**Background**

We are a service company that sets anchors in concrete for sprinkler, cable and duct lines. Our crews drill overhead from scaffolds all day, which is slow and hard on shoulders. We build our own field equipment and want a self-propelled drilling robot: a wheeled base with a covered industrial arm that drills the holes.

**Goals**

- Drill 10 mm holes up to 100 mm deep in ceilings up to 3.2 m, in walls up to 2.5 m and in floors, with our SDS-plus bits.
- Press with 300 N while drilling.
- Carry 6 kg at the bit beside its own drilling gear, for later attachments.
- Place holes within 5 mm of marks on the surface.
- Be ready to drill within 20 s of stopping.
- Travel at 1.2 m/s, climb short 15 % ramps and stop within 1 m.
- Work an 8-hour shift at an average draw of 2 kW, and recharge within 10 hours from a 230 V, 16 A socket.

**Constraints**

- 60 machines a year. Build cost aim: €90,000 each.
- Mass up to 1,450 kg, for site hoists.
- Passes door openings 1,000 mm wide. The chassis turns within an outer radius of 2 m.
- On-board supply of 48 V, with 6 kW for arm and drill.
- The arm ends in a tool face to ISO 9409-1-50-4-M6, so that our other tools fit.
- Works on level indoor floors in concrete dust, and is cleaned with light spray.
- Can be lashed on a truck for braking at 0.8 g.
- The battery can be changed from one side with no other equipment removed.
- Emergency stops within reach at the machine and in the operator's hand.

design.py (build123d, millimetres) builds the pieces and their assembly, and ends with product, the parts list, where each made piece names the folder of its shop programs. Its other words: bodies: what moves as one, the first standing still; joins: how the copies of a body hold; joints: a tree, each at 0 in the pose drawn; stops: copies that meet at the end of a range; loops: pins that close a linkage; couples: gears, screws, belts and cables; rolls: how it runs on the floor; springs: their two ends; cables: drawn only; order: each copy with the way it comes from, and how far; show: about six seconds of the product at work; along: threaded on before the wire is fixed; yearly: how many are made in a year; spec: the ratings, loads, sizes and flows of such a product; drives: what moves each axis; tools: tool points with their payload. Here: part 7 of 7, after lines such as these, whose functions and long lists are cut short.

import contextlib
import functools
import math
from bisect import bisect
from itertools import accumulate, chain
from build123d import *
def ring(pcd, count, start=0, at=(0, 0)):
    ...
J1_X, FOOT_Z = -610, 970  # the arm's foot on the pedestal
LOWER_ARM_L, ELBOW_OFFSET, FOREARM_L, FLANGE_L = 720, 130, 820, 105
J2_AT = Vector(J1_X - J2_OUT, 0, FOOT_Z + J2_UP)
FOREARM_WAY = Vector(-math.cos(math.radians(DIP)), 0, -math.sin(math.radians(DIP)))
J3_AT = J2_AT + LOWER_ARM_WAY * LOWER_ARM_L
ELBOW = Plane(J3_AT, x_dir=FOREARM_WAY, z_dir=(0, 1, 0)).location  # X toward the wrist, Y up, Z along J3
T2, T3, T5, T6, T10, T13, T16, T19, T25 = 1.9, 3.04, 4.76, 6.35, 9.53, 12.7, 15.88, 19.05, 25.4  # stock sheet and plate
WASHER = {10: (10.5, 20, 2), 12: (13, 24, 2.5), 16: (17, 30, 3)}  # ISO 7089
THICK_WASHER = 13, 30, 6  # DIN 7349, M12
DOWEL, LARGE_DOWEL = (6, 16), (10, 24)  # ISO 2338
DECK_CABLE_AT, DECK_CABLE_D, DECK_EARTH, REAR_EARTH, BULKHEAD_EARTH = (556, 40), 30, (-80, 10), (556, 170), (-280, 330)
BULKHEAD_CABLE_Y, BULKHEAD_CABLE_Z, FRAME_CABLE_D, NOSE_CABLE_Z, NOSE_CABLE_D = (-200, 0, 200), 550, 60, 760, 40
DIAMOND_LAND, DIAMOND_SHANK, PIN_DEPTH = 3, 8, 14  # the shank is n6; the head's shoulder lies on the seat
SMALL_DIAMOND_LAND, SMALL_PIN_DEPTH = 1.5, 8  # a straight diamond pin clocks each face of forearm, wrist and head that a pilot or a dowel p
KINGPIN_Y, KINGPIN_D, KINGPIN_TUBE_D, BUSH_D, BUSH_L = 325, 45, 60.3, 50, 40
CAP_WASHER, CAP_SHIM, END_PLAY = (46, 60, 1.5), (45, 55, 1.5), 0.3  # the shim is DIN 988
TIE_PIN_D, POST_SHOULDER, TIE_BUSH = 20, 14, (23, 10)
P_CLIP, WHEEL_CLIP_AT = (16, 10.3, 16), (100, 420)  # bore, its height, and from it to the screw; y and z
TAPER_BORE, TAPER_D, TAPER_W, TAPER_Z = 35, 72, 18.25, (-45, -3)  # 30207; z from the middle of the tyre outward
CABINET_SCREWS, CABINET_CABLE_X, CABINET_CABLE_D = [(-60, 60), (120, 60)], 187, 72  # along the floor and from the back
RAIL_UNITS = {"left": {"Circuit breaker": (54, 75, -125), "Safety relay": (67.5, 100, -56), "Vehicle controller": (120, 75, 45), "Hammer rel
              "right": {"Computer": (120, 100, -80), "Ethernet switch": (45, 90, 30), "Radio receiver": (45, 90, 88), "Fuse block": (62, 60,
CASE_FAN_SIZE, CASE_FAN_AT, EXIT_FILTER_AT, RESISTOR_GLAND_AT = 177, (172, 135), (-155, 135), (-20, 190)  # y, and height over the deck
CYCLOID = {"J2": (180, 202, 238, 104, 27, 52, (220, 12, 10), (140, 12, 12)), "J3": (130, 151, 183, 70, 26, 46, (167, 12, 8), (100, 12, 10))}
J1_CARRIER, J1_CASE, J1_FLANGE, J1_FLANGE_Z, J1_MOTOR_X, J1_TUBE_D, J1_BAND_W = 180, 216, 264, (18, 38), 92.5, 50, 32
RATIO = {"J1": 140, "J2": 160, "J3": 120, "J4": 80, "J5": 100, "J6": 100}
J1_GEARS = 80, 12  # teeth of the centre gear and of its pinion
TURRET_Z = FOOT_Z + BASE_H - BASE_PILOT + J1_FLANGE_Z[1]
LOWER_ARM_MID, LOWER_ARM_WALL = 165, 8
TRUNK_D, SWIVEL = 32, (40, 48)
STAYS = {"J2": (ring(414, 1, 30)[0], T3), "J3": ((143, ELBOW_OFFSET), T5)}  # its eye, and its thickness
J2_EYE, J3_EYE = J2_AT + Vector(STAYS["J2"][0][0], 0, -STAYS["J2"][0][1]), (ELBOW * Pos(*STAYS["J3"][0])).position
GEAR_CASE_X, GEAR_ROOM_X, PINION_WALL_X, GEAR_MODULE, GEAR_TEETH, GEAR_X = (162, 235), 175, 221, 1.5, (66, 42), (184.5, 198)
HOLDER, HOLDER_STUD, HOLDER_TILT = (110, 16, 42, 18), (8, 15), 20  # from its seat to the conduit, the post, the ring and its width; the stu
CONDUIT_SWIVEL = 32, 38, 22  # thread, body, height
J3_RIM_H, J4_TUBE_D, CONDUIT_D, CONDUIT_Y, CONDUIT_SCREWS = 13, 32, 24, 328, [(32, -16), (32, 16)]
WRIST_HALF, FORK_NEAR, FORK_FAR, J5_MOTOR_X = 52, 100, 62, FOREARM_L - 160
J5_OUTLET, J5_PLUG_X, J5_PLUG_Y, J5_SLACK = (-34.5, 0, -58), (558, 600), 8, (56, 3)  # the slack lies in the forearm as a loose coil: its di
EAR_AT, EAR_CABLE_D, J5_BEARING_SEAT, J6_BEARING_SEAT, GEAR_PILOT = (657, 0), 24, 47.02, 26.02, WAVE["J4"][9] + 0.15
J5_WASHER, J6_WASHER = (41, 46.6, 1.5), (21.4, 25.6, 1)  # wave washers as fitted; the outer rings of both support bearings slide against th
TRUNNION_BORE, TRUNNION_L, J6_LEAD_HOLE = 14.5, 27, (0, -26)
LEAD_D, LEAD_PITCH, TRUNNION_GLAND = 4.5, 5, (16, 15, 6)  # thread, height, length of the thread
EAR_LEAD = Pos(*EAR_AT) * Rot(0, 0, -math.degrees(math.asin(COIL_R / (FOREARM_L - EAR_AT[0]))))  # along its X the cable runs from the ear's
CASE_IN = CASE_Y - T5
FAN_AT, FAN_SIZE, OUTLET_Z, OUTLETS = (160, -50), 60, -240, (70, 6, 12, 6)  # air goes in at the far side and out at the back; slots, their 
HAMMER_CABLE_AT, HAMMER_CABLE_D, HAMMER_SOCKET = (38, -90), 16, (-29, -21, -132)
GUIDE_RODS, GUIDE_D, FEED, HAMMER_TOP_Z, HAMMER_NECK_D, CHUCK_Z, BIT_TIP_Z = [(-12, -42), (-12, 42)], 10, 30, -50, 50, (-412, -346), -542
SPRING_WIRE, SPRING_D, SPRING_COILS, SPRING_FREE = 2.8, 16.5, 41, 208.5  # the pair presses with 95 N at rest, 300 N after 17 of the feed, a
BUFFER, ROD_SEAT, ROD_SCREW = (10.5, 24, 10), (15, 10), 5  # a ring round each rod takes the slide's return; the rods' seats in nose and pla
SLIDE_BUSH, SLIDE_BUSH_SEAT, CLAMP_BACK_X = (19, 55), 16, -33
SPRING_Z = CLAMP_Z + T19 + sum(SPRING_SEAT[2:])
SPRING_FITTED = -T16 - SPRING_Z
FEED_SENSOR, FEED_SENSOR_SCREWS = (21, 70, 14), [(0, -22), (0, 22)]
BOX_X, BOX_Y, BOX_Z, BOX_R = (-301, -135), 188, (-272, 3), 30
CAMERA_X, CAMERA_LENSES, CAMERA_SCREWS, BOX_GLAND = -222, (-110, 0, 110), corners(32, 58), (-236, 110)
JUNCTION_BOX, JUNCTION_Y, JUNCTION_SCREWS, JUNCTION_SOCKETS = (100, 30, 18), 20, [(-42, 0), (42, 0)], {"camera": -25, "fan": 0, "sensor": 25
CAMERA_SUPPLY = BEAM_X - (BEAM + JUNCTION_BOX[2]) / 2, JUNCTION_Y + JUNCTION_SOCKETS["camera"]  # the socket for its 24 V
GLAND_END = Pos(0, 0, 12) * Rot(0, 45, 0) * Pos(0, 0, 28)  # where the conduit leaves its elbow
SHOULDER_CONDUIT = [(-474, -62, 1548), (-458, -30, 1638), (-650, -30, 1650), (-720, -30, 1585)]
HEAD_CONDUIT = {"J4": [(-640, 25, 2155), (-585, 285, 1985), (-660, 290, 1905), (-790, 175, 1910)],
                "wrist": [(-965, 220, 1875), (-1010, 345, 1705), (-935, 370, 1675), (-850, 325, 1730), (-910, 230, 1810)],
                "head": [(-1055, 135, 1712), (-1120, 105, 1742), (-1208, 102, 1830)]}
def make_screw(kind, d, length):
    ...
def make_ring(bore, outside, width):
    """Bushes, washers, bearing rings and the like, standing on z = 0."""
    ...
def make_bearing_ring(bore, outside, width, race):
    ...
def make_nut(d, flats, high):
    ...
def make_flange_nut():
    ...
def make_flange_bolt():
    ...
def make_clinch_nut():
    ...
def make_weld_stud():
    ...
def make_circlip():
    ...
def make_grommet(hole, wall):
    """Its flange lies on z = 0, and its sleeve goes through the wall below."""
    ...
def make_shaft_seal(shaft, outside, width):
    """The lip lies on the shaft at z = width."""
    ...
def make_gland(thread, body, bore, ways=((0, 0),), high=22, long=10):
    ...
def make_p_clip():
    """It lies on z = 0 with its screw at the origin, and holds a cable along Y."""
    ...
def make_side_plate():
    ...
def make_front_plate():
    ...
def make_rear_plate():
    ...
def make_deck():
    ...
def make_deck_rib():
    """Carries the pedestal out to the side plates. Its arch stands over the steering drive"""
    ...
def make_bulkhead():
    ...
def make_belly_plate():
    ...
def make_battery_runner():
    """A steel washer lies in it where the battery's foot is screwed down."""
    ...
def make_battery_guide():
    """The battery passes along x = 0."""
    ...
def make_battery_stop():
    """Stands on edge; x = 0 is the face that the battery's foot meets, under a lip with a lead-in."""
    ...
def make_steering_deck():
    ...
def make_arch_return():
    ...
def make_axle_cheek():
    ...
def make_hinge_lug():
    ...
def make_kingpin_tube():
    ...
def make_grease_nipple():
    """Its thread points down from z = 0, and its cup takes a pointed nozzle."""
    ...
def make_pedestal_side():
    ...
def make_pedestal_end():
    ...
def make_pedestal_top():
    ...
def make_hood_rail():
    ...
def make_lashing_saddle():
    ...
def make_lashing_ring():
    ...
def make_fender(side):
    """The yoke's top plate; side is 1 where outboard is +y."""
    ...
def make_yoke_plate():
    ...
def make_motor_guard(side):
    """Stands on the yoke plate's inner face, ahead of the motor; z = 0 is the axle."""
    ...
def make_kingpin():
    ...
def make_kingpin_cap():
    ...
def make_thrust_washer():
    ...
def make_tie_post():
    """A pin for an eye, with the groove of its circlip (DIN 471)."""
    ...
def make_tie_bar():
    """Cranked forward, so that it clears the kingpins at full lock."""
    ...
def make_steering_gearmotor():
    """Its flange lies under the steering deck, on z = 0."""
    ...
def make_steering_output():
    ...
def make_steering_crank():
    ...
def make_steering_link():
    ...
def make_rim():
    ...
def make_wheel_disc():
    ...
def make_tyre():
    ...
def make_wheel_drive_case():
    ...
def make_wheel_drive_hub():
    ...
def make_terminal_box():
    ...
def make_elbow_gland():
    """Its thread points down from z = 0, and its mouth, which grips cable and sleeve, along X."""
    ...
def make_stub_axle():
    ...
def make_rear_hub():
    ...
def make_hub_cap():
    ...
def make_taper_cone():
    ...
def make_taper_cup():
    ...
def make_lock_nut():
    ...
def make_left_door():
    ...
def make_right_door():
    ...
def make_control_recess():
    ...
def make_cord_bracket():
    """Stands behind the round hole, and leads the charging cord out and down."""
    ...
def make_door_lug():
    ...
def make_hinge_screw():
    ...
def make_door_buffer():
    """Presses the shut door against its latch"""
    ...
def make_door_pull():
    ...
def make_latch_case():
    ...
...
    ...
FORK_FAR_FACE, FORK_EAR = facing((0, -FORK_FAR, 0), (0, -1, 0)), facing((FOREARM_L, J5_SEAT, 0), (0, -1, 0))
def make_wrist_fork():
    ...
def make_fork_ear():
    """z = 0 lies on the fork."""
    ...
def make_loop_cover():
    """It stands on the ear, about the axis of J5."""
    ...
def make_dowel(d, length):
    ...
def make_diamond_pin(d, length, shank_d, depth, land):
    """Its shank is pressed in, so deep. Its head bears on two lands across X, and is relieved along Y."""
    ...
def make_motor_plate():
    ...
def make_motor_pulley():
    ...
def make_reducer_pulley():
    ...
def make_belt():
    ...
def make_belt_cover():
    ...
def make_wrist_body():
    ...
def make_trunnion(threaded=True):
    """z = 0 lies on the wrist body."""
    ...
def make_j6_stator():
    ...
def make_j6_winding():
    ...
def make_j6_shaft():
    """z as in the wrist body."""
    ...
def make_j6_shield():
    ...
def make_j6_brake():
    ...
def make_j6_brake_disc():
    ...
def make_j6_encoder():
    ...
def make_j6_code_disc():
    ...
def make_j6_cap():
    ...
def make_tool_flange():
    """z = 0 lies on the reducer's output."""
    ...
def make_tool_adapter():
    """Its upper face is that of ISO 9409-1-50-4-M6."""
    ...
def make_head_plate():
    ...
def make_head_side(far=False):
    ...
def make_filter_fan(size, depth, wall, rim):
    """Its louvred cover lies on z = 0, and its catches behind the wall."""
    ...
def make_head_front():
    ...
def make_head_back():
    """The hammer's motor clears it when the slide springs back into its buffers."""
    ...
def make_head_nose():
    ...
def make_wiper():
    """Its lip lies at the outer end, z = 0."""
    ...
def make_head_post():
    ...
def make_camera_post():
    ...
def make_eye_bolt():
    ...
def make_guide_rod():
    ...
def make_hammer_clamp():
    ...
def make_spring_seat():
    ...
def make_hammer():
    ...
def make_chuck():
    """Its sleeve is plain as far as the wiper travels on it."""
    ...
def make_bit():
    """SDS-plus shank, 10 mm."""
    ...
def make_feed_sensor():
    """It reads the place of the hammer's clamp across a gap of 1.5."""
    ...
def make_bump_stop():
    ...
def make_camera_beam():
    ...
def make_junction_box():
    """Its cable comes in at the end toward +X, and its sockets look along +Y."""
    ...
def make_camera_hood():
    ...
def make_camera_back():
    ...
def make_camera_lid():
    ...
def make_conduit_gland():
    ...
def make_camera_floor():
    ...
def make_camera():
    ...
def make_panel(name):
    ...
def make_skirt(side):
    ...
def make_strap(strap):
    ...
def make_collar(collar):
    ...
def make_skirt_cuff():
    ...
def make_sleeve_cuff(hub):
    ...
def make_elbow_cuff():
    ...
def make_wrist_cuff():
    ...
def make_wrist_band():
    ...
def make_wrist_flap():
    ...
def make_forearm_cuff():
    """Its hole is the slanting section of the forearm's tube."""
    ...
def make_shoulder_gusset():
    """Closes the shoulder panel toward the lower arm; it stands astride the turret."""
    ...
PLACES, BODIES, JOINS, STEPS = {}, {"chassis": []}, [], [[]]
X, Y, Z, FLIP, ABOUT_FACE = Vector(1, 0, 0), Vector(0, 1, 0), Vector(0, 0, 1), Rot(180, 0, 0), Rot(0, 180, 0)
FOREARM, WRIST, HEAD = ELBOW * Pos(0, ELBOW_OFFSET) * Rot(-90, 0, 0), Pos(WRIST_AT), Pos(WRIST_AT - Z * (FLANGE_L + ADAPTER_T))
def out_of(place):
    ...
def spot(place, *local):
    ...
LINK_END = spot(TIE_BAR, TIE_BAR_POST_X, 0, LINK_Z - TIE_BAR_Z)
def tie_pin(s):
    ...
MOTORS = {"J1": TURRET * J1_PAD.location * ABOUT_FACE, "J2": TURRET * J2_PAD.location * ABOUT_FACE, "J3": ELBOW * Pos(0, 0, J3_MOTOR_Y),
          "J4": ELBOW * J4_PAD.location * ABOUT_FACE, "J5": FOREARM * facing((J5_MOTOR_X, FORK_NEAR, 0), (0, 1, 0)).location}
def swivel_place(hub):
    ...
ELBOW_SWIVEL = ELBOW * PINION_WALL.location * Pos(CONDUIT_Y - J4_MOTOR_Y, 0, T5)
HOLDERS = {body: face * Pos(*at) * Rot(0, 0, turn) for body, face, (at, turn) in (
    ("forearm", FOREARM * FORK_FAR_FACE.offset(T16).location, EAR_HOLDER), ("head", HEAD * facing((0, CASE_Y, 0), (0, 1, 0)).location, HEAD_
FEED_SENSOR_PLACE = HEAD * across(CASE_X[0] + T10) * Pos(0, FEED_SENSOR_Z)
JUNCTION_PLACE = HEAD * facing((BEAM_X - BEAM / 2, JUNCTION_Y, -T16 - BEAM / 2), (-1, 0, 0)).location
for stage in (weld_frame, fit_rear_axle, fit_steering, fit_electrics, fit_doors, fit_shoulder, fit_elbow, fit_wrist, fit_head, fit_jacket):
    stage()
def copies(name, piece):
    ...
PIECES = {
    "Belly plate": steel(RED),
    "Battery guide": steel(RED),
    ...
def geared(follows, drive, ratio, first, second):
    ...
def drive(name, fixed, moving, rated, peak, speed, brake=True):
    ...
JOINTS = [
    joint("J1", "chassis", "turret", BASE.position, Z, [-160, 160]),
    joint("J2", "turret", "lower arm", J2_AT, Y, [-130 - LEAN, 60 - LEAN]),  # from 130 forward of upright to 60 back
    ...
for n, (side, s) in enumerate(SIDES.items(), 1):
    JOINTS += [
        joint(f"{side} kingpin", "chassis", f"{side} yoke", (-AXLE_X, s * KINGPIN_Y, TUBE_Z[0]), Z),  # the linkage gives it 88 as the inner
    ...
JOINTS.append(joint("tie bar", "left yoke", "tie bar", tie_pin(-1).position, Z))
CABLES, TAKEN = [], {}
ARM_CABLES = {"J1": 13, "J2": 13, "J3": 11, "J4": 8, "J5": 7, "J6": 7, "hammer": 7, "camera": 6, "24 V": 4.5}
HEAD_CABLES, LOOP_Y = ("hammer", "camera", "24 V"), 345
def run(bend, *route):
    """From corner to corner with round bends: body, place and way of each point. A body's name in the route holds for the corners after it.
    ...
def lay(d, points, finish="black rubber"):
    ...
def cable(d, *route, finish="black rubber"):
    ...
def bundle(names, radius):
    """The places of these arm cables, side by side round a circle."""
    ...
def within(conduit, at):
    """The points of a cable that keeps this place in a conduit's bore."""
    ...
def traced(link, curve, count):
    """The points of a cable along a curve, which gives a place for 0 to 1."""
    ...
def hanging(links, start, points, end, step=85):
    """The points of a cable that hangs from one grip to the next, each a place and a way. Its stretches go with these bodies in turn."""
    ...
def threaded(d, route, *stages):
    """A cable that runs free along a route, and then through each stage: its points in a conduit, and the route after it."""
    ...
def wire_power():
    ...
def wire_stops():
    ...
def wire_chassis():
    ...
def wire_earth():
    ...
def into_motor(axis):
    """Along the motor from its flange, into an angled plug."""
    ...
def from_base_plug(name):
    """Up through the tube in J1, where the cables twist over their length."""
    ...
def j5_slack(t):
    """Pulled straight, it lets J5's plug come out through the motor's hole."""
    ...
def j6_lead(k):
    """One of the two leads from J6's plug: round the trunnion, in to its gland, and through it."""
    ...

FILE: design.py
def wire_arm():
    """The trunk loops round J2 and J3 on the far side, and runs bare through the lower arm. The head's conduit has one loop for J4, and one for J5 and J6."""
    at_y = lambda p, y: Vector(p.X, y, p.Z)
    j2_loop = run(120, "turret", at_y(J2_EYE, 72), at_y(J2_EYE, LOOP_Y), at_y(J2_AT, LOOP_Y), "lower arm", spot(swivel_place("J2")))
    j3_loop = run(120, "lower arm", spot(swivel_place("J3")), "elbow", at_y(J3_AT, LOOP_Y), at_y(J3_EYE, LOOP_Y), at_y(J3_EYE, 70))
    bare = run(48, "lower arm", j2_loop[-1][1], at_y(J2_AT, LOWER_ARM_MID), at_y(J3_AT, LOWER_ARM_MID), j3_loop[0][1])
    over_shoulder = run(90, "turret", *SHOULDER_CONDUIT)
    gland = HEAD * Pos(*BOX_GLAND, BOX_Z[1] + T3)
    balls = [HOLDERS[body] * Pos(0, 0, HOLDER[0]) * Rot(0, 90 - HOLDER_TILT, 0) for body in ("forearm", "head")]
    grips = [(spot(ELBOW_SWIVEL, 0, 0, CONDUIT_SWIVEL[2]), FOREARM_WAY), (spot(balls[0]), out_of(balls[0])), (spot(balls[1]), -out_of(balls[1])), (spot(gland * GLAND_END), -out_of(gland * GLAND_END))]
    to_head = [("elbow", spot(ELBOW_SWIVEL), FOREARM_WAY)]
    for k, (links, points) in enumerate(zip((("elbow", "forearm"), ("forearm", "wrist", "head"), ("head",)), HEAD_CONDUIT.values())):
        to_head += hanging(links, grips[k], points, grips[k + 1])[k > 0:]
    to_head.append(("head", spot(gland * GLAND_END, 0, 0, -14), grips[-1][1]))
    for d, conduit in ((TRUNK_D, j2_loop), (TRUNK_D, j3_loop), (CONDUIT_D, over_shoulder), (CONDUIT_D, to_head)):
        lay(d, conduit)
    cable(ARM_CABLES["J1"], *from_base_plug("J1"), (J1_X, -10, TURRET_Z + 125), (J1_X + 15, -95, TURRET_Z + 125), into_motor("J1")[0] - Z * 35, into_motor("J1")[1])
    threaded(ARM_CABLES["J2"], [*from_base_plug("J2"), (J1_X - 10, 0, 1360), (J1_X, -110, 1400), (-530, -125, 1440)], (over_shoulder, into_motor("J2")))
    in_trunk = {**bundle(list(ARM_CABLES)[2:-1], 7.9), "24 V": (0, 0)}
    trunk = lambda name: within(j2_loop[:-1] + bare + j3_loop[1:], in_trunk[name])
    through_j4 = lambda z: [spot(ELBOW, *STAYS["J3"][0], z), spot(ELBOW, 220, ELBOW_OFFSET, z), "forearm"]
    ear = FOREARM * FORK_FAR_FACE.location * EAR_LEAD
    j6_plug, j5_plug = [spot(ear, x, 0, T16 + P_CLIP[1]) for x in (35, 85)], [spot(FOREARM, x, J5_PLUG_Y) for x in J5_PLUG_X]
    ends = {"J3": [spot(ELBOW, 105, 120, -25), spot(ELBOW, 22, 84, -35), into_motor("J3")[1]], "J4": [spot(ELBOW, 120, 145, -52), spot(ELBOW, 125, 197, -52), into_motor("J4")[1]],
            "J6": [*through_j4(5), spot(FOREARM, 560, -5), spot(FOREARM, 600, -36), spot(FOREARM, EAR_AT[0], -38), spot(ear, 0, 0, T16 + P_CLIP[1]), j6_plug[0]]}
    for name, route in ends.items():
        threaded(ARM_CABLES[name], from_base_plug(name), (trunk(name), route))
    threaded(ARM_CABLES["J5"], from_base_plug("J5"), (trunk("J5"), through_j4(-5)), (traced("forearm", j5_slack, 10 * J5_SLACK[1]), j5_plug[:1]))
    cable(ARM_CABLES["J5"], "forearm", j5_plug[1], spot(FOREARM, J5_MOTOR_X + J5_OUTLET[0], J5_PLUG_Y), spot(MOTORS["J5"], *J5_OUTLET))
    for plug in (j5_plug, j6_plug):  # the in-line plugs
        cable(P_CLIP[0], "forearm", *plug)
    power, signals = j6_lead(0), j6_lead(1)
    for lead in (power, signals):
        lay(LEAD_D, lead)
    for s, y, end in ((1, J6_LEAD_HOLE[1] + 1.5, [(0, J6_LEAD_HOLE[1] + 1.5, 27)]), (-1, J6_LEAD_HOLE[1] - 2, [(0, J6_LEAD_HOLE[1] - 2, 19), (0, -30, 28), (0, -30, 59), (0, -19, 59)])):
        cable(2, "wrist", signals[-1][1], *(spot(WRIST, *at) for at in ((22 * s, 12, -5), (22 * s, -16, -5), (0, y, -5), *end)))  # on to the brake, and to the encoder
    into_case = lambda u, v: [spot(HEAD, x, HAMMER_CABLE_AT[0] + u, HAMMER_CABLE_AT[1] + v) for x in (BOX_X[1] - 30, -22)]  # its place in the two grommets
    length, wide, high = JUNCTION_BOX
    ends = {"hammer": [spot(gland, 0, 0, -110), *into_case(0, -2.4), spot(HEAD, -41, 30, -195), spot(HEAD, -41, -24, -195), "slide", spot(HEAD, *HAMMER_SOCKET)],
            "camera": [spot(HEAD, *BOX_GLAND, BOX_Z[0] + 100)], "24 V": [spot(JUNCTION_PLACE, length / 2 + lead, 0, high / 2) for lead in (36, 0)]}
    for name, at in bundle(HEAD_CABLES, 4.3).items():
        threaded(ARM_CABLES[name], from_base_plug(name), (trunk(name), [spot(ELBOW, 110, 185, 52), spot(ELBOW, 80, 275, 50)]), (within(to_head, at), ends[name]))
    from_box = lambda name: [spot(JUNCTION_PLACE, JUNCTION_SOCKETS[name], wide / 2 + lead, high / 2) for lead in (8, 37)]
    cable(4, "head", from_box("camera")[0], spot(HEAD, *CAMERA_SUPPLY, BOX_Z[0] + 100))
    cable(4, "head", *from_box("sensor"), *into_case(1.8, 3.4), *(spot(FEED_SENSOR_PLACE, FEED_SENSOR[0] / 2 + lead, 26, 7) for lead in (30, 0)))
    cable(3, "head", *from_box("fan"), *into_case(-2.2, 3.3), *(spot(HEAD, x, CASE_IN - 2.5, FAN_AT[1]) for x in (-35, 90)), spot(HEAD, FAN_AT[0] - FAN_SIZE / 2, 45, FAN_AT[1]))


wire_power()
wire_stops()
wire_chassis()
wire_earth()
wire_arm()

if __name__ == "__main__":
    assembly = Compound(children=[
        *copies("Belly plate", make_belly_plate()),  # Belly plate
        *copies("Battery guide", make_battery_guide()),  # Battery guide
        *copies("Battery stop", make_battery_stop()),  # Battery stop
        *copies("Bulkhead", make_bulkhead()),  # Bulkhead
        *copies("Axle cheek", make_axle_cheek()),  # Axle cheek
        *copies("Rear plate", make_rear_plate()),  # Rear plate
        *copies("Side plate", make_side_plate()),  # Side plate
        *copies("Hinge lug", make_hinge_lug()),  # Hinge lug
        *copies("Arch return", make_arch_return()),  # Arch return
        *copies("Steering deck", make_steering_deck()),  # Steering deck
        *copies("Deck rib", make_deck_rib()),  # Deck rib
        *copies("Front plate", make_front_plate()),  # Front plate
        *copies("Deck", make_deck()),  # Deck
        *copies("Hood rail", make_hood_rail()),  # Hood rail
        *copies("Pedestal end", make_pedestal_end()),  # Pedestal end
        *copies("Pedestal side", make_pedestal_side()),  # Pedestal side
        *copies("Pedestal top", make_pedestal_top()),  # Pedestal top
        *copies("Kingpin tube", make_kingpin_tube()),  # Kingpin tube
        *copies("Kingpin bush", make_ring(KINGPIN_D, BUSH_D, BUSH_L)),  # Kingpin bush
        *copies("Grease nipple", make_grease_nipple()),  # Grease nipple
        *copies("Lashing saddle", make_lashing_saddle()),  # Lashing saddle
        *copies("Lashing ring", make_lashing_ring()),  # Lashing ring
        *copies("Stub axle", make_stub_axle()),  # Stub axle
        *copies("Rear hub", make_rear_hub()),  # Rear hub
        *copies("Taper bearing cone", make_taper_cone()),  # Taper bearing cone
        *copies("Taper bearing cup", make_taper_cup()),  # Taper bearing cup
        *copies("Hub seal", make_shaft_seal(50, TAPER_D, 8)),  # Hub seal
        *copies("Hub nut", make_lock_nut()),  # Hub nut
        *copies("Hub cap", make_hub_cap()),  # Hub cap
        *copies("Rim", make_rim()),  # Rim
        *copies("Wheel disc", make_wheel_disc()),  # Wheel disc
        *copies("Tyre", make_tyre()),  # Tyre
        *copies("Tie bar", make_tie_bar()),  # Tie bar
        *copies("Tie bar bush", make_ring(TIE_PIN_D, *TIE_BUSH)),  # Tie bar bush
        *copies("Steering crank", make_steering_crank()),  # Steering crank
        *copies("Steering link", make_steering_link()),  # Steering link
        *copies("Left fender", make_fender(-1)),  # Left fender
        *copies("Right fender", make_fender(1)),  # Right fender
        *copies("Kingpin", make_kingpin()),  # Kingpin
        *copies("Tie post", make_tie_post()),  # Tie post
        *copies("Yoke plate", make_yoke_plate()),  # Yoke plate
        *copies("Left motor guard", make_motor_guard(-1)),  # Left motor guard
        *copies("Right motor guard", make_motor_guard(1)),  # Right motor guard
        *copies("Wheel drive", make_wheel_drive_case()),  # Wheel drive
        *copies("Wheel drive hub", make_wheel_drive_hub()),  # Wheel drive hub
        *copies("Motor terminal box", make_terminal_box()),  # Motor terminal box
        *copies("Elbow gland", make_elbow_gland()),  # Elbow gland
        *copies("P-clip", make_p_clip()),  # P-clip
        *copies("Thrust washer", make_thrust_washer()),  # Thrust washer
        *copies("Cap washer", make_ring(*CAP_WASHER)),  # Cap washer
        *copies("Cap shim", make_ring(*CAP_SHIM)),  # Cap shim
        *copies("Kingpin cap", make_kingpin_cap()),  # Kingpin cap
        *copies("Circlip", make_circlip()),  # Circlip
        *copies("Steering gearmotor", make_steering_gearmotor()),  # Steering gearmotor
        *copies("Steering output", make_steering_output()),  # Steering output
        *copies("Battery", make_unit("Battery")),  # Battery
        *copies("Battery runner", make_battery_runner()),  # Battery runner
        *copies("Charger", make_unit("Charger")),  # Charger
        *copies("Traction controller", make_unit("Traction controller")),  # Traction controller
        *copies("Contactor box", make_unit("Contactor box")),  # Contactor box
        *copies("Steering driver", make_unit("Steering driver")),  # Steering driver
        *copies("Inverter", make_unit("Inverter")),  # Inverter
        *copies("Converter", make_unit("Converter")),  # Converter
        *copies("Arm controller", make_unit("Arm controller")),  # Arm controller
        *copies("Large servo drive", make_unit("Large servo drive")),  # Large servo drive
        *copies("Small servo drive", make_unit("Small servo drive")),  # Small servo drive
        *copies("Braking resistor", make_unit("Braking resistor")),  # Braking resistor
        *copies("Drive case", make_drive_case()),  # Drive case
        *copies("Drive case lid", make_drive_case_lid()),  # Drive case lid
        *copies("Lid seal", make_lid_seal()),  # Lid seal
        *copies("Case fan", make_filter_fan(CASE_FAN_SIZE, 88, T2, 13.5)),  # Case fan
        *copies("Exit filter", make_filter_fan(CASE_FAN_SIZE, 24, T2, 13.5)),  # Exit filter
        *copies("Deck entry plate", make_entry_plate("Deck entry plate")),  # Deck entry plate
        *copies("Front entry plate", make_entry_plate("Front entry plate")),  # Front entry plate
        *copies("Resistor gland", make_gland(20, 24, 9)),  # Resistor gland
        *copies("Front box", make_front_box()),  # Front box
        *copies("Range sensor", make_range_sensor()),  # Range sensor
        *copies("Beacon", make_beacon()),  # Beacon
        *copies("Cabinet", make_cabinet()),  # Cabinet
        *copies("Lock keeper", make_lock_keeper()),  # Lock keeper
        *copies("Clinch nut", make_clinch_nut()),  # Clinch nut
        *copies("Earth stud", make_weld_stud()),  # Earth stud
        *copies("Earth bolt", make_flange_bolt()),  # Earth bolt
        *copies("Earth nut", make_flange_nut()),  # Earth nut
        *copies("Cabinet door", make_cabinet_door()),  # Cabinet door
        *copies("Left cabinet door", make_cabinet_door(left=True)),  # Left cabinet door
        *copies("Cabinet seal", make_cabinet_seal()),  # Cabinet seal
        *copies("Standoff", make_standoff()),  # Standoff
        *copies("Brake board", make_brake_board()),  # Brake board
        *copies("DIN rail", make_din_rail()),  # DIN rail
        *copies("Safety relay", make_rail_unit(*RAIL_UNITS["left"]["Safety relay"][:2])),  # Safety relay
        *copies("Vehicle controller", make_rail_unit(*RAIL_UNITS["left"]["Vehicle controller"][:2])),  # Vehicle controller
        *copies("Circuit breaker", make_rail_unit(*RAIL_UNITS["left"]["Circuit breaker"][:2])),  # Circuit breaker
        *copies("Hammer relay", make_rail_unit(*RAIL_UNITS["left"]["Hammer relay"][:2])),  # Hammer relay
        *copies("Computer", make_rail_unit(*RAIL_UNITS["right"]["Computer"][:2])),  # Computer
        *copies("Ethernet switch", make_rail_unit(*RAIL_UNITS["right"]["Ethernet switch"][:2])),  # Ethernet switch
        *copies("Radio receiver", make_rail_unit(*RAIL_UNITS["right"]["Radio receiver"][:2])),  # Radio receiver
        *copies("Fuse block", make_rail_unit(*RAIL_UNITS["right"]["Fuse block"][:2])),  # Fuse block
        *copies("Lock body", make_lock_body()),  # Lock body
        *copies("Lock spindle", make_lock_spindle()),  # Lock spindle
        *copies("Lock tongue", make_lock_tongue()),  # Lock tongue
        *copies("Hinge leaf", make_hinge_leaf(-1)),  # Hinge leaf
        *copies("Hinge wing", make_hinge_leaf(1)),  # Hinge wing
        *copies("Hood", make_hood()),  # Hood
        *copies("Hood corner", make_hood_corner()),  # Hood corner
        *copies("Antenna", make_antenna()),  # Antenna
        *copies("Left door", make_left_door()),  # Left door
        *copies("Right door", make_right_door()),  # Right door
        *copies("Door lug", make_door_lug()),  # Door lug
        *copies("Control recess", make_control_recess()),  # Control recess
        *copies("Cord bracket", make_cord_bracket()),  # Cord bracket
        *copies("Display", make_display()),  # Display
        *copies("Isolator", make_isolator()),  # Isolator
        *copies("Stop button", make_stop_button()),  # Stop button
        *copies("Key switch", make_key_switch()),  # Key switch
        *copies("Enable button", make_push_button()),  # Enable button
        *copies("Charging cord", make_charging_cord()),  # Charging cord
        *copies("Plug grip", make_plug_grip()),  # Plug grip
        *copies("Charging plug", make_charging_plug()),  # Charging plug
        *copies("Panel nut M20", make_nut(20, 25, 5)),  # Panel nut M20
        *copies("Panel nut M22", make_nut(22, 27, 5)),  # Panel nut M22
        *copies("Panel nut M32", make_nut(32, 37, 5)),  # Panel nut M32
        *copies("Panel nut M40", make_nut(40, 46, 5)),  # Panel nut M40
        *copies("Panel nut M52", make_nut(52, 57, 5)),  # Panel nut M52
        *copies("Door buffer", make_door_buffer()),  # Door buffer
        *copies("Door pull", make_door_pull()),  # Door pull
        *copies("Latch case", make_latch_case()),  # Latch case
        *copies("Latch bolt", make_latch_bolt()),  # Latch bolt
        *copies("Arm base", make_arm_base()),  # Arm base
        *copies("Base plug", make_base_plug("Base plug")),  # Base plug
        *copies("Small base plug", make_base_plug("Small base plug")),  # Small base plug
        *copies("J1 cable tube", make_j1_tube()),  # J1 cable tube
        *copies("J1 lip seal", make_shaft_seal(J1_TUBE_D, 65, 8)),  # J1 lip seal
        *copies("J1 reducer case", make_j1_case()),  # J1 reducer case
        *copies("J1 reducer seal", make_case_seal(J1_CASE)),  # J1 reducer seal
        *copies("J1 reducer carrier", make_j1_carrier()),  # J1 reducer carrier
        *copies("J1 centre gear", make_j1_centre_gear()),  # J1 centre gear
        *copies("J1 input gear", make_input_gear("J1", 52)),  # J1 input gear
        *copies("Turret", make_turret()),  # Turret
        *copies("J1 guard band", make_ring(J1_FLANGE + 0.1, J1_FLANGE + 8, J1_BAND_W)),  # J1 guard band
        *copies("Turret apron", make_turret_apron()),  # Turret apron
        *copies("J2 reducer case", make_cycloid_case("J2")),  # J2 reducer case
        *copies("J2 reducer seal", make_case_seal(CYCLOID["J2"][1])),  # J2 reducer seal
        *copies("J2 reducer carrier", make_cycloid_carrier("J2")),  # J2 reducer carrier
        *copies("J2 input gear", make_input_gear("J2", 96)),  # J2 input gear
        *copies("J3 reducer case", make_cycloid_case("J3")),  # J3 reducer case
        *copies("J3 reducer seal", make_case_seal(CYCLOID["J3"][1])),  # J3 reducer seal
        *copies("J3 reducer carrier", make_cycloid_carrier("J3")),  # J3 reducer carrier
        *copies("J3 input gear", make_input_gear("J3", 88)),  # J3 input gear
        *copies("J1 motor", make_servo_case("J1")),  # J1 motor
        *copies("J1 encoder", make_servo_encoder("J1")),  # J1 encoder
        *copies("J1 rotor", make_servo_rotor("J1")),  # J1 rotor
        *copies("J2 motor", make_servo_case("J2")),  # J2 motor
        *copies("J2 encoder", make_servo_encoder("J2")),  # J2 encoder
        *copies("J2 rotor", make_servo_rotor("J2")),  # J2 rotor
        *copies("J3 motor", make_servo_case("J3")),  # J3 motor
        *copies("J3 encoder", make_servo_encoder("J3")),  # J3 encoder
        *copies("J3 rotor", make_servo_rotor("J3")),  # J3 rotor
        *copies("J4 motor", make_servo_case("J4")),  # J4 motor
        *copies("J4 encoder", make_servo_encoder("J4")),  # J4 encoder
        *copies("J4 rotor", make_servo_rotor("J4")),  # J4 rotor
        *copies("J5 motor", make_servo_case("J5")),  # J5 motor
        *copies("J5 encoder", make_servo_encoder("J5")),  # J5 encoder
        *copies("J5 rotor", make_servo_rotor("J5")),  # J5 rotor
        *copies("Lower arm", make_lower_arm()),  # Lower arm
        *copies("Washer M10", make_ring(*WASHER[10])),  # Washer M10
        *copies("Washer M12", make_ring(*WASHER[12])),  # Washer M12
        *copies("Thick washer M12", make_ring(*THICK_WASHER)),  # Thick washer M12
        *copies("Washer M16", make_ring(*WASHER[16])),  # Washer M16
        *copies("J2 hub cover", make_hub_cover("J2")),  # J2 hub cover
        *copies("J3 hub cover", make_hub_cover("J3")),  # J3 hub cover
        *copies("Swivel gland", make_gland(*SWIVEL, TRUNK_D)),  # Swivel gland
        *copies("J2 stay", make_stay("J2")),  # J2 stay
        *copies("J2 stay grommet", make_grommet(TRUNK_D + 4, STAYS["J2"][1])),  # J2 stay grommet
        *copies("J3 stay", make_stay("J3")),  # J3 stay
        *copies("J3 stay grommet", make_grommet(TRUNK_D + 4, STAYS["J3"][1])),  # J3 stay grommet
        *copies("Elbow housing", make_elbow()),  # Elbow housing
        *copies("Conduit bracket", make_conduit_bracket()),  # Conduit bracket

        *copies("Conduit swivel", make_gland(*CONDUIT_SWIVEL[:2], CONDUIT_D, high=CONDUIT_SWIVEL[2])),  # Conduit swivel
        *copies("Conduit holder", make_conduit_holder()),  # Conduit holder
        *copies("J4 lip seal", make_shaft_seal(J4_TUBE_D, 47, 7)),  # J4 lip seal
        *copies("J4 pinion", make_j4_pinion()),  # J4 pinion
        *copies("J4 gear", make_j4_gear()),  # J4 gear
        *copies("Shaft end washer", make_ring(5.3, 24, 2)),  # Shaft end washer
        *copies("J4 reducer", make_wave_housing("J4")),  # J4 reducer
        *copies("J4 reducer output", make_wave_output("J4")),  # J4 reducer output
        *copies("J4 wave generator", make_wave_input("J4")),  # J4 wave generator
        *copies("J4 flange", make_j4_flange()),  # J4 flange
        *copies("J4 cable tube", make_j4_tube()),  # J4 cable tube
        *copies("Forearm", make_forearm()),  # Forearm
        *copies("Wrist fork", make_wrist_fork()),  # Wrist fork
        *copies("Fork ear", make_fork_ear()),  # Fork ear
        *copies("Dowel", make_dowel(*DOWEL)),  # Dowel
        *copies("Large dowel", make_dowel(*LARGE_DOWEL)),  # Large dowel
        *copies("Diamond pin", make_diamond_pin(*LARGE_DOWEL, DIAMOND_SHANK, PIN_DEPTH, DIAMOND_LAND)),  # Diamond pin
        *copies("Small diamond pin", make_diamond_pin(*DOWEL, DOWEL[0], SMALL_PIN_DEPTH, SMALL_DIAMOND_LAND)),  # Small diamond pin
        *copies("J5 motor plate", make_motor_plate()),  # J5 motor plate
        *copies("Motor pulley", make_motor_pulley()),  # Motor pulley
        *copies("Reducer pulley", make_reducer_pulley()),  # Reducer pulley
        *copies("Timing belt", make_belt()),  # Timing belt
        *copies("Belt cover", make_belt_cover()),  # Belt cover
        *copies("J5 reducer", make_wave_housing("J5")),  # J5 reducer
        *copies("J5 reducer output", make_wave_output("J5")),  # J5 reducer output
        *copies("J5 wave generator", make_wave_input("J5")),  # J5 wave generator
        *copies("J5 bearing inner ring", make_bearing_ring(25, 32, 12, 32)),  # J5 bearing inner ring
        *copies("J5 bearing outer ring", make_bearing_ring(32.1, 47, 12, 32)),  # J5 bearing outer ring
        *copies("J5 wave washer", make_ring(*J5_WASHER)),  # J5 wave washer
        *copies("Wrist body", make_wrist_body()),  # Wrist body
        *copies("Trunnion", make_trunnion()),  # Trunnion
        *copies("Trunnion gland", make_gland(TRUNNION_GLAND[0], 18, LEAD_D, ring(LEAD_PITCH, 2), *TRUNNION_GLAND[1:])),  # Trunnion gland
        *copies("Loop cover", make_loop_cover()),  # Loop cover
        *copies("J6 reducer", make_wave_housing("J6")),  # J6 reducer
        *copies("J6 reducer output", make_wave_output("J6")),  # J6 reducer output
        *copies("J6 wave generator", make_wave_input("J6")),  # J6 wave generator
        *copies("J6 shaft", make_j6_shaft()),  # J6 shaft
        *copies("J6 stator", make_j6_stator()),  # J6 stator
        *copies("J6 winding", make_j6_winding()),  # J6 winding
        *copies("J6 rotor", make_ring(40, 49.8, 22)),  # J6 rotor
        *copies("J6 bearing shield", make_j6_shield()),  # J6 bearing shield
        *copies("J6 bearing inner ring", make_bearing_ring(10, 15.1, 8, 15.1)),  # J6 bearing inner ring
        *copies("J6 bearing outer ring", make_bearing_ring(15.2, 26, 8, 15.1)),  # J6 bearing outer ring
        *copies("J6 wave washer", make_ring(*J6_WASHER)),  # J6 wave washer
        *copies("J6 brake", make_j6_brake()),  # J6 brake
        *copies("J6 brake disc", make_j6_brake_disc()),  # J6 brake disc
        *copies("J6 encoder", make_j6_encoder()),  # J6 encoder
        *copies("J6 code disc", make_j6_code_disc()),  # J6 code disc
        *copies("J6 cap", make_j6_cap()),  # J6 cap
        *copies("Tool flange", make_tool_flange()),  # Tool flange
        *copies("Tool adapter", make_tool_adapter()),  # Tool adapter
        *copies("Head plate", make_head_plate()),  # Head plate
        *copies("Bump stop", make_bump_stop()),  # Bump stop
        *copies("Head nose", make_head_nose()),  # Head nose
        *copies("Neck wiper", make_wiper()),  # Neck wiper
        *copies("Guide rod", make_guide_rod()),  # Guide rod
        *copies("Return buffer", make_ring(*BUFFER)),  # Return buffer
        *copies("Hammer clamp", make_hammer_clamp()),  # Hammer clamp
        *copies("Ball bush", make_ring(GUIDE_D + 0.04, *SLIDE_BUSH)),  # Ball bush
        *copies("Spring seat", make_spring_seat()),  # Spring seat
        *copies("Rotary hammer", make_hammer()),  # Rotary hammer
        *copies("Chuck", make_chuck()),  # Chuck
        *copies("Drill bit", make_bit()),  # Drill bit
        *copies("Feed spring", make_ring(SPRING_D - 2 * SPRING_WIRE, SPRING_D, SPRING_FITTED)),  # Feed spring
        *copies("Head side", make_head_side()),  # Head side
        *copies("Far head side", make_head_side(far=True)),  # Far head side
        *copies("Filter fan", make_filter_fan(FAN_SIZE, 38, T5, 4)),  # Filter fan
        *copies("Head back", make_head_back()),  # Head back
        *copies("Head front", make_head_front()),  # Head front
        *copies("Head post", make_head_post()),  # Head post
        *copies("Feed sensor", make_feed_sensor()),  # Feed sensor
        *copies("Eye bolt", make_eye_bolt()),  # Eye bolt
        *copies("Nut M8", make_nut(8, 13, 6.8)),  # Nut M8
        *copies("Camera hood", make_camera_hood()),  # Camera hood
        *copies("Camera back", make_camera_back()),  # Camera back
        *copies("Camera beam", make_camera_beam()),  # Camera beam
        *copies("Junction box", make_junction_box()),  # Junction box
        *copies("Camera floor", make_camera_floor()),  # Camera floor
        *copies("Camera lid", make_camera_lid()),  # Camera lid
        *copies("Camera post", make_camera_post()),  # Camera post
        *copies("Camera", make_camera()),  # Camera
        *copies("Conduit gland", make_conduit_gland()),  # Conduit gland
        *copies("Skirt strap", make_strap("Skirt")),  # Skirt strap
        *copies("Shoulder strap", make_strap("Shoulder")),  # Shoulder strap
        *copies("J2 strap", make_strap("J2")),  # J2 strap
        *copies("J3 strap", make_strap("J3")),  # J3 strap
        *copies("Elbow strap", make_strap("Elbow")),  # Elbow strap
        *copies("Forearm strap", make_strap("Forearm")),  # Forearm strap
        *copies("Wrist strap", make_strap("Wrist")),  # Wrist strap
        *copies("Skirt cuff", make_skirt_cuff()),  # Skirt cuff
        *copies("Left skirt", make_skirt(-1)),  # Left skirt
        *copies("Right skirt", make_skirt(1)),  # Right skirt
        *copies("Shoulder gusset", make_shoulder_gusset()),  # Shoulder gusset
        *copies("Shoulder panel", make_panel("Shoulder panel")),  # Shoulder panel
        *copies("Waist panel", make_panel("Waist panel")),  # Waist panel
        *copies("J2 cuff", make_sleeve_cuff("J2")),  # J2 cuff
        *copies("J3 cuff", make_sleeve_cuff("J3")),  # J3 cuff
        *copies("Inner sleeve panel", make_panel("Inner sleeve panel")),  # Inner sleeve panel
        *copies("Outer sleeve panel", make_panel("Outer sleeve panel")),  # Outer sleeve panel
        *copies("Elbow cuff", make_elbow_cuff()),  # Elbow cuff
        *copies("Left elbow panel", make_panel("Left elbow panel")),  # Left elbow panel
        *copies("Right elbow panel", make_panel("Right elbow panel")),  # Right elbow panel
        *copies("Shoulder collar", make_collar("Shoulder")),  # Shoulder collar
        *copies("J2 collar", make_collar("J2")),  # J2 collar
        *copies("Elbow collar", make_collar("Elbow")),  # Elbow collar
        *copies("J3 collar", make_collar("J3")),  # J3 collar
        *copies("Forearm cuff", make_forearm_cuff()),  # Forearm cuff
        *copies("Left forearm panel", make_panel("Left forearm panel")),  # Left forearm panel
        *copies("Right forearm panel", make_panel("Right forearm panel")),  # Right forearm panel
        *copies("Wrist cuff", make_wrist_cuff()),  # Wrist cuff
        *copies("Wrist band", make_wrist_band()),  # Wrist band
        *copies("Left wrist panel", make_panel("Left wrist panel")),  # Left wrist panel
        *copies("Right wrist panel", make_panel("Right wrist panel")),  # Right wrist panel
        *copies("Wrist flap", make_wrist_flap()),  # Wrist flap
        *copies("Shoulder screw", make_hinge_screw()),  # Shoulder screw
        *copies("Deck grommet", make_grommet(DECK_CABLE_D, T13)),  # Deck grommet
        *copies("Frame grommet", make_grommet(FRAME_CABLE_D, T13)),  # Frame grommet
        *copies("Pedestal grommet", make_grommet(NOSE_CABLE_D, T13)),  # Pedestal grommet
        *copies("Cabinet grommet", make_grommet(CABINET_CABLE_D, T2 + T13)),  # Cabinet grommet
        *copies("Long grommet", make_grommet(HAMMER_CABLE_D, T10)),  # Long grommet
        *copies("Short grommet", make_grommet(HAMMER_CABLE_D, T2)),  # Short grommet
        *copies("Button screw M3x16", make_screw("button", 3, 16)),  # Button screw M3x16
        *copies("Button screw M4x6", make_screw("button", 4, 6)),  # Button screw M4x6
        *copies("Button screw M4x8", make_screw("button", 4, 8)),  # Button screw M4x8
        *copies("Button screw M4x12", make_screw("button", 4, 12)),  # Button screw M4x12
        *copies("Button screw M5x8", make_screw("button", 5, 8)),  # Button screw M5x8
        *copies("Button screw M5x12", make_screw("button", 5, 12)),  # Button screw M5x12
        *copies("Button screw M5x16", make_screw("button", 5, 16)),  # Button screw M5x16
        *copies("Button screw M6x12", make_screw("button", 6, 12)),  # Button screw M6x12
        *copies("Button screw M6x16", make_screw("button", 6, 16)),  # Button screw M6x16
        *copies("Cap screw M3x6", make_screw("cap", 3, 6)),  # Cap screw M3x6
        *copies("Cap screw M3x10", make_screw("cap", 3, 10)),  # Cap screw M3x10
        *copies("Cap screw M3x16", make_screw("cap", 3, 16)),  # Cap screw M3x16
        *copies("Cap screw M3x35", make_screw("cap", 3, 35)),  # Cap screw M3x35
        *copies("Cap screw M4x10", make_screw("cap", 4, 10)),  # Cap screw M4x10
        *copies("Cap screw M4x12", make_screw("cap", 4, 12)),  # Cap screw M4x12
        *copies("Cap screw M4x16", make_screw("cap", 4, 16)),  # Cap screw M4x16
        *copies("Cap screw M4x35", make_screw("cap", 4, 35)),  # Cap screw M4x35
        *copies("Cap screw M5x12", make_screw("cap", 5, 12)),  # Cap screw M5x12
        *copies("Cap screw M5x16", make_screw("cap", 5, 16)),  # Cap screw M5x16
        *copies("Cap screw M5x20", make_screw("cap", 5, 20)),  # Cap screw M5x20
        *copies("Cap screw M5x55", make_screw("cap", 5, 55)),  # Cap screw M5x55
        *copies("Cap screw M6x16", make_screw("cap", 6, 16)),  # Cap screw M6x16
        *copies("Cap screw M6x20", make_screw("cap", 6, 20)),  # Cap screw M6x20
        *copies("Cap screw M6x25", make_screw("cap", 6, 25)),  # Cap screw M6x25
        *copies("Cap screw M6x35", make_screw("cap", 6, 35)),  # Cap screw M6x35
        *copies("Cap screw M8x20", make_screw("cap", 8, 20)),  # Cap screw M8x20
        *copies("Cap screw M8x25", make_screw("cap", 8, 25)),  # Cap screw M8x25
        *copies("Cap screw M8x30", make_screw("cap", 8, 30)),  # Cap screw M8x30
        *copies("Cap screw M8x35", make_screw("cap", 8, 35)),  # Cap screw M8x35
        *copies("Cap screw M8x40", make_screw("cap", 8, 40)),  # Cap screw M8x40
        *copies("Cap screw M10x25", make_screw("cap", 10, 25)),  # Cap screw M10x25
        *copies("Cap screw M10x30", make_screw("cap", 10, 30)),  # Cap screw M10x30
        *copies("Cap screw M10x35", make_screw("cap", 10, 35)),  # Cap screw M10x35
        *copies("Cap screw M10x40", make_screw("cap", 10, 40)),  # Cap screw M10x40
        *copies("Cap screw M10x45", make_screw("cap", 10, 45)),  # Cap screw M10x45
        *copies("Cap screw M12x30", make_screw("cap", 12, 30)),  # Cap screw M12x30
        *copies("Cap screw M12x40", make_screw("cap", 12, 40)),  # Cap screw M12x40
        *copies("Cap screw M12x45", make_screw("cap", 12, 45)),  # Cap screw M12x45
        *copies("Cap screw M16x45", make_screw("cap", 16, 45)),  # Cap screw M16x45
        *copies("Countersunk screw M6x16", make_screw("sunk", 6, 16)),  # Countersunk screw M6x16
        *copies("Countersunk screw M10x30", make_screw("sunk", 10, 30)),  # Countersunk screw M10x30
        *copies("Hexagon screw M12x25", make_screw("hex", 12, 25)),  # Hexagon screw M12x25
        *copies("Hexagon screw M16x25", make_screw("hex", 16, 25)),  # Hexagon screw M16x25
        *copies("Set screw M5x10", make_screw("set", 5, 10)),  # Set screw M5x10
        *copies("Set screw M8x10", make_screw("set", 8, 10)),  # Set screw M8x10
    ])

product = {
    "name": "Self-propelled drilling robot",
    "yearly": 60,
    "pieces": {name: entry if "bought" in entry else {"folder": name.lower().replace(" ", "_"), **entry} for name, entry in PIECES.items()},
    "bodies": BODIES,
    "joins": JOINS,  # every screw is set with thread locker, and the flanges of motors, reducers and hub caps with liquid gasket; neither is listed
    "joints": JOINTS,
    "loops": [{"between": ["tie bar", "right yoke"], "at": tuple(tie_pin(1).position), "axis": (0, 0, 1)},
              {"between": ["link", "tie bar"], "at": tuple(LINK_END), "axis": (0, 0, 1)}],
    "couples": [geared("J1 centre gear", "J1", -RATIO["J1"] * J1_GEARS[1] / J1_GEARS[0], "J1 centre gear", "J1 reducer carrier"),
                geared("J1 rotor", "J1 centre gear", J1_GEARS[0] / J1_GEARS[1], "J1 input gear", "J1 centre gear"),
                geared("J2 rotor", "J2", RATIO["J2"], "J2 input gear", "J2 reducer carrier"),
                geared("J3 rotor", "J3", -RATIO["J3"], "J3 input gear", "J3 reducer carrier"),
                geared("J4 input", "J4", -RATIO["J4"], "J4 wave generator", "J4 reducer output"),
                {"follows": "J4 rotor", "drive": "J4 input", "ratio": -GEAR_TEETH[0] / GEAR_TEETH[1], "between": ["J4 pinion-1", "J4 gear-1"]},
                geared("J5 input", "J5", -RATIO["J5"], "J5 wave generator", "J5 reducer output"),
                {"follows": "J5 rotor", "drive": "J5 input", "between": ["Motor pulley-1", "Reducer pulley-1"], "belt": "Timing belt-1"},
                geared("J6 rotor", "J6", -RATIO["J6"], "J6 wave generator", "J6 reducer output")],
    "drives": [drive("J1", "J1 motor-1", "J1 rotor-1", 980, 2450, 175), drive("J2", "J2 motor-1", "J2 rotor-1", 1600, 4000, 170),
               drive("J3", "J3 motor-1", "J3 rotor-1", 600, 1500, 178), drive("J4", "J4 motor-1", "J4 rotor-1", 118, 304, 260),
               drive("J5", "J5 motor-1", "J5 rotor-1", 87, 204, 260), drive("J6", "J6 stator-1", "J6 rotor-1", 40, 82, 350),
               drive("left drive", "Wheel drive-1", "Wheel drive hub-1", 90, 270, 540), drive("right drive", "Wheel drive-2", "Wheel drive hub-2", 90, 270, 540),
               drive("steering", "Steering gearmotor-1", "Steering output-1", 350, 500, 30), drive("spindle", "Rotary hammer-1", "Chuck-1", 5, 18, 5400, False)],
    "rolls": {"along": (-1, 0, 0), "wheels": [["left rear wheel", "Tyre-1"], ["right rear wheel", "Tyre-2"], ["left drive", "Tyre-3"], ["right drive", "Tyre-4"]]},
    "springs": [{"copy": f"Feed spring-{k + 1}", "from": ["slide", tuple(spot(HEAD, x, y, SPRING_Z))], "to": ["head", tuple(spot(HEAD, x, y, -T16))]} for k, (x, y) in enumerate(GUIDE_RODS)],
    "stops": [{"joint": "feed", "at": 0, "between": ["Hammer clamp-1", "Return buffer-1"]}, {"joint": "feed", "at": FEED, "between": ["Rotary hammer-1", "Bump stop-1"]}],
    "cables": CABLES,
    "tools": [{"on": "Drill bit-1", "at": tuple(spot(HEAD, 0, 0, BIT_TIP_Z)), "payload_kg": 6}],  # what the 25 kg arm carries beside its head
    "order": STEPS[0],
    "show": [{"move": {"roll": 400}, "seconds": 1}, {"move": {"steering": 40}, "seconds": 0.5},
             {"move": {"steering": 0, "J1": 35, "J2": -40, "J3": 45, "J4": 25, "J5": 72, "J6": 45}, "seconds": 1.6},
             {"move": {"J1": 0, "J4": 0, "J6": 0}, "seconds": 0.8},
             {"move": {"J2": -52, "J3": 58, "J5": 71, "feed": FEED, "spindle": 2160}, "seconds": 1.4, "steady": True},
             {"move": {"J2": -40, "J3": 45, "J5": 72, "feed": 0}, "seconds": 0.6}, {"move": {"J2": 0, "J3": 0, "J5": 0}, "seconds": 1.1}],
    "spec": {"grams": 1280000, "volts": 48, "watts": 6000, "mates": [["Tool flange-1", "PCD 50"]],
             "loads": [{"on": "Drill bit-1", "newtons": 300, "way": (0, 0, 1), "at": tuple(spot(HEAD, 0, 0, BIT_TIP_Z))}]},
}
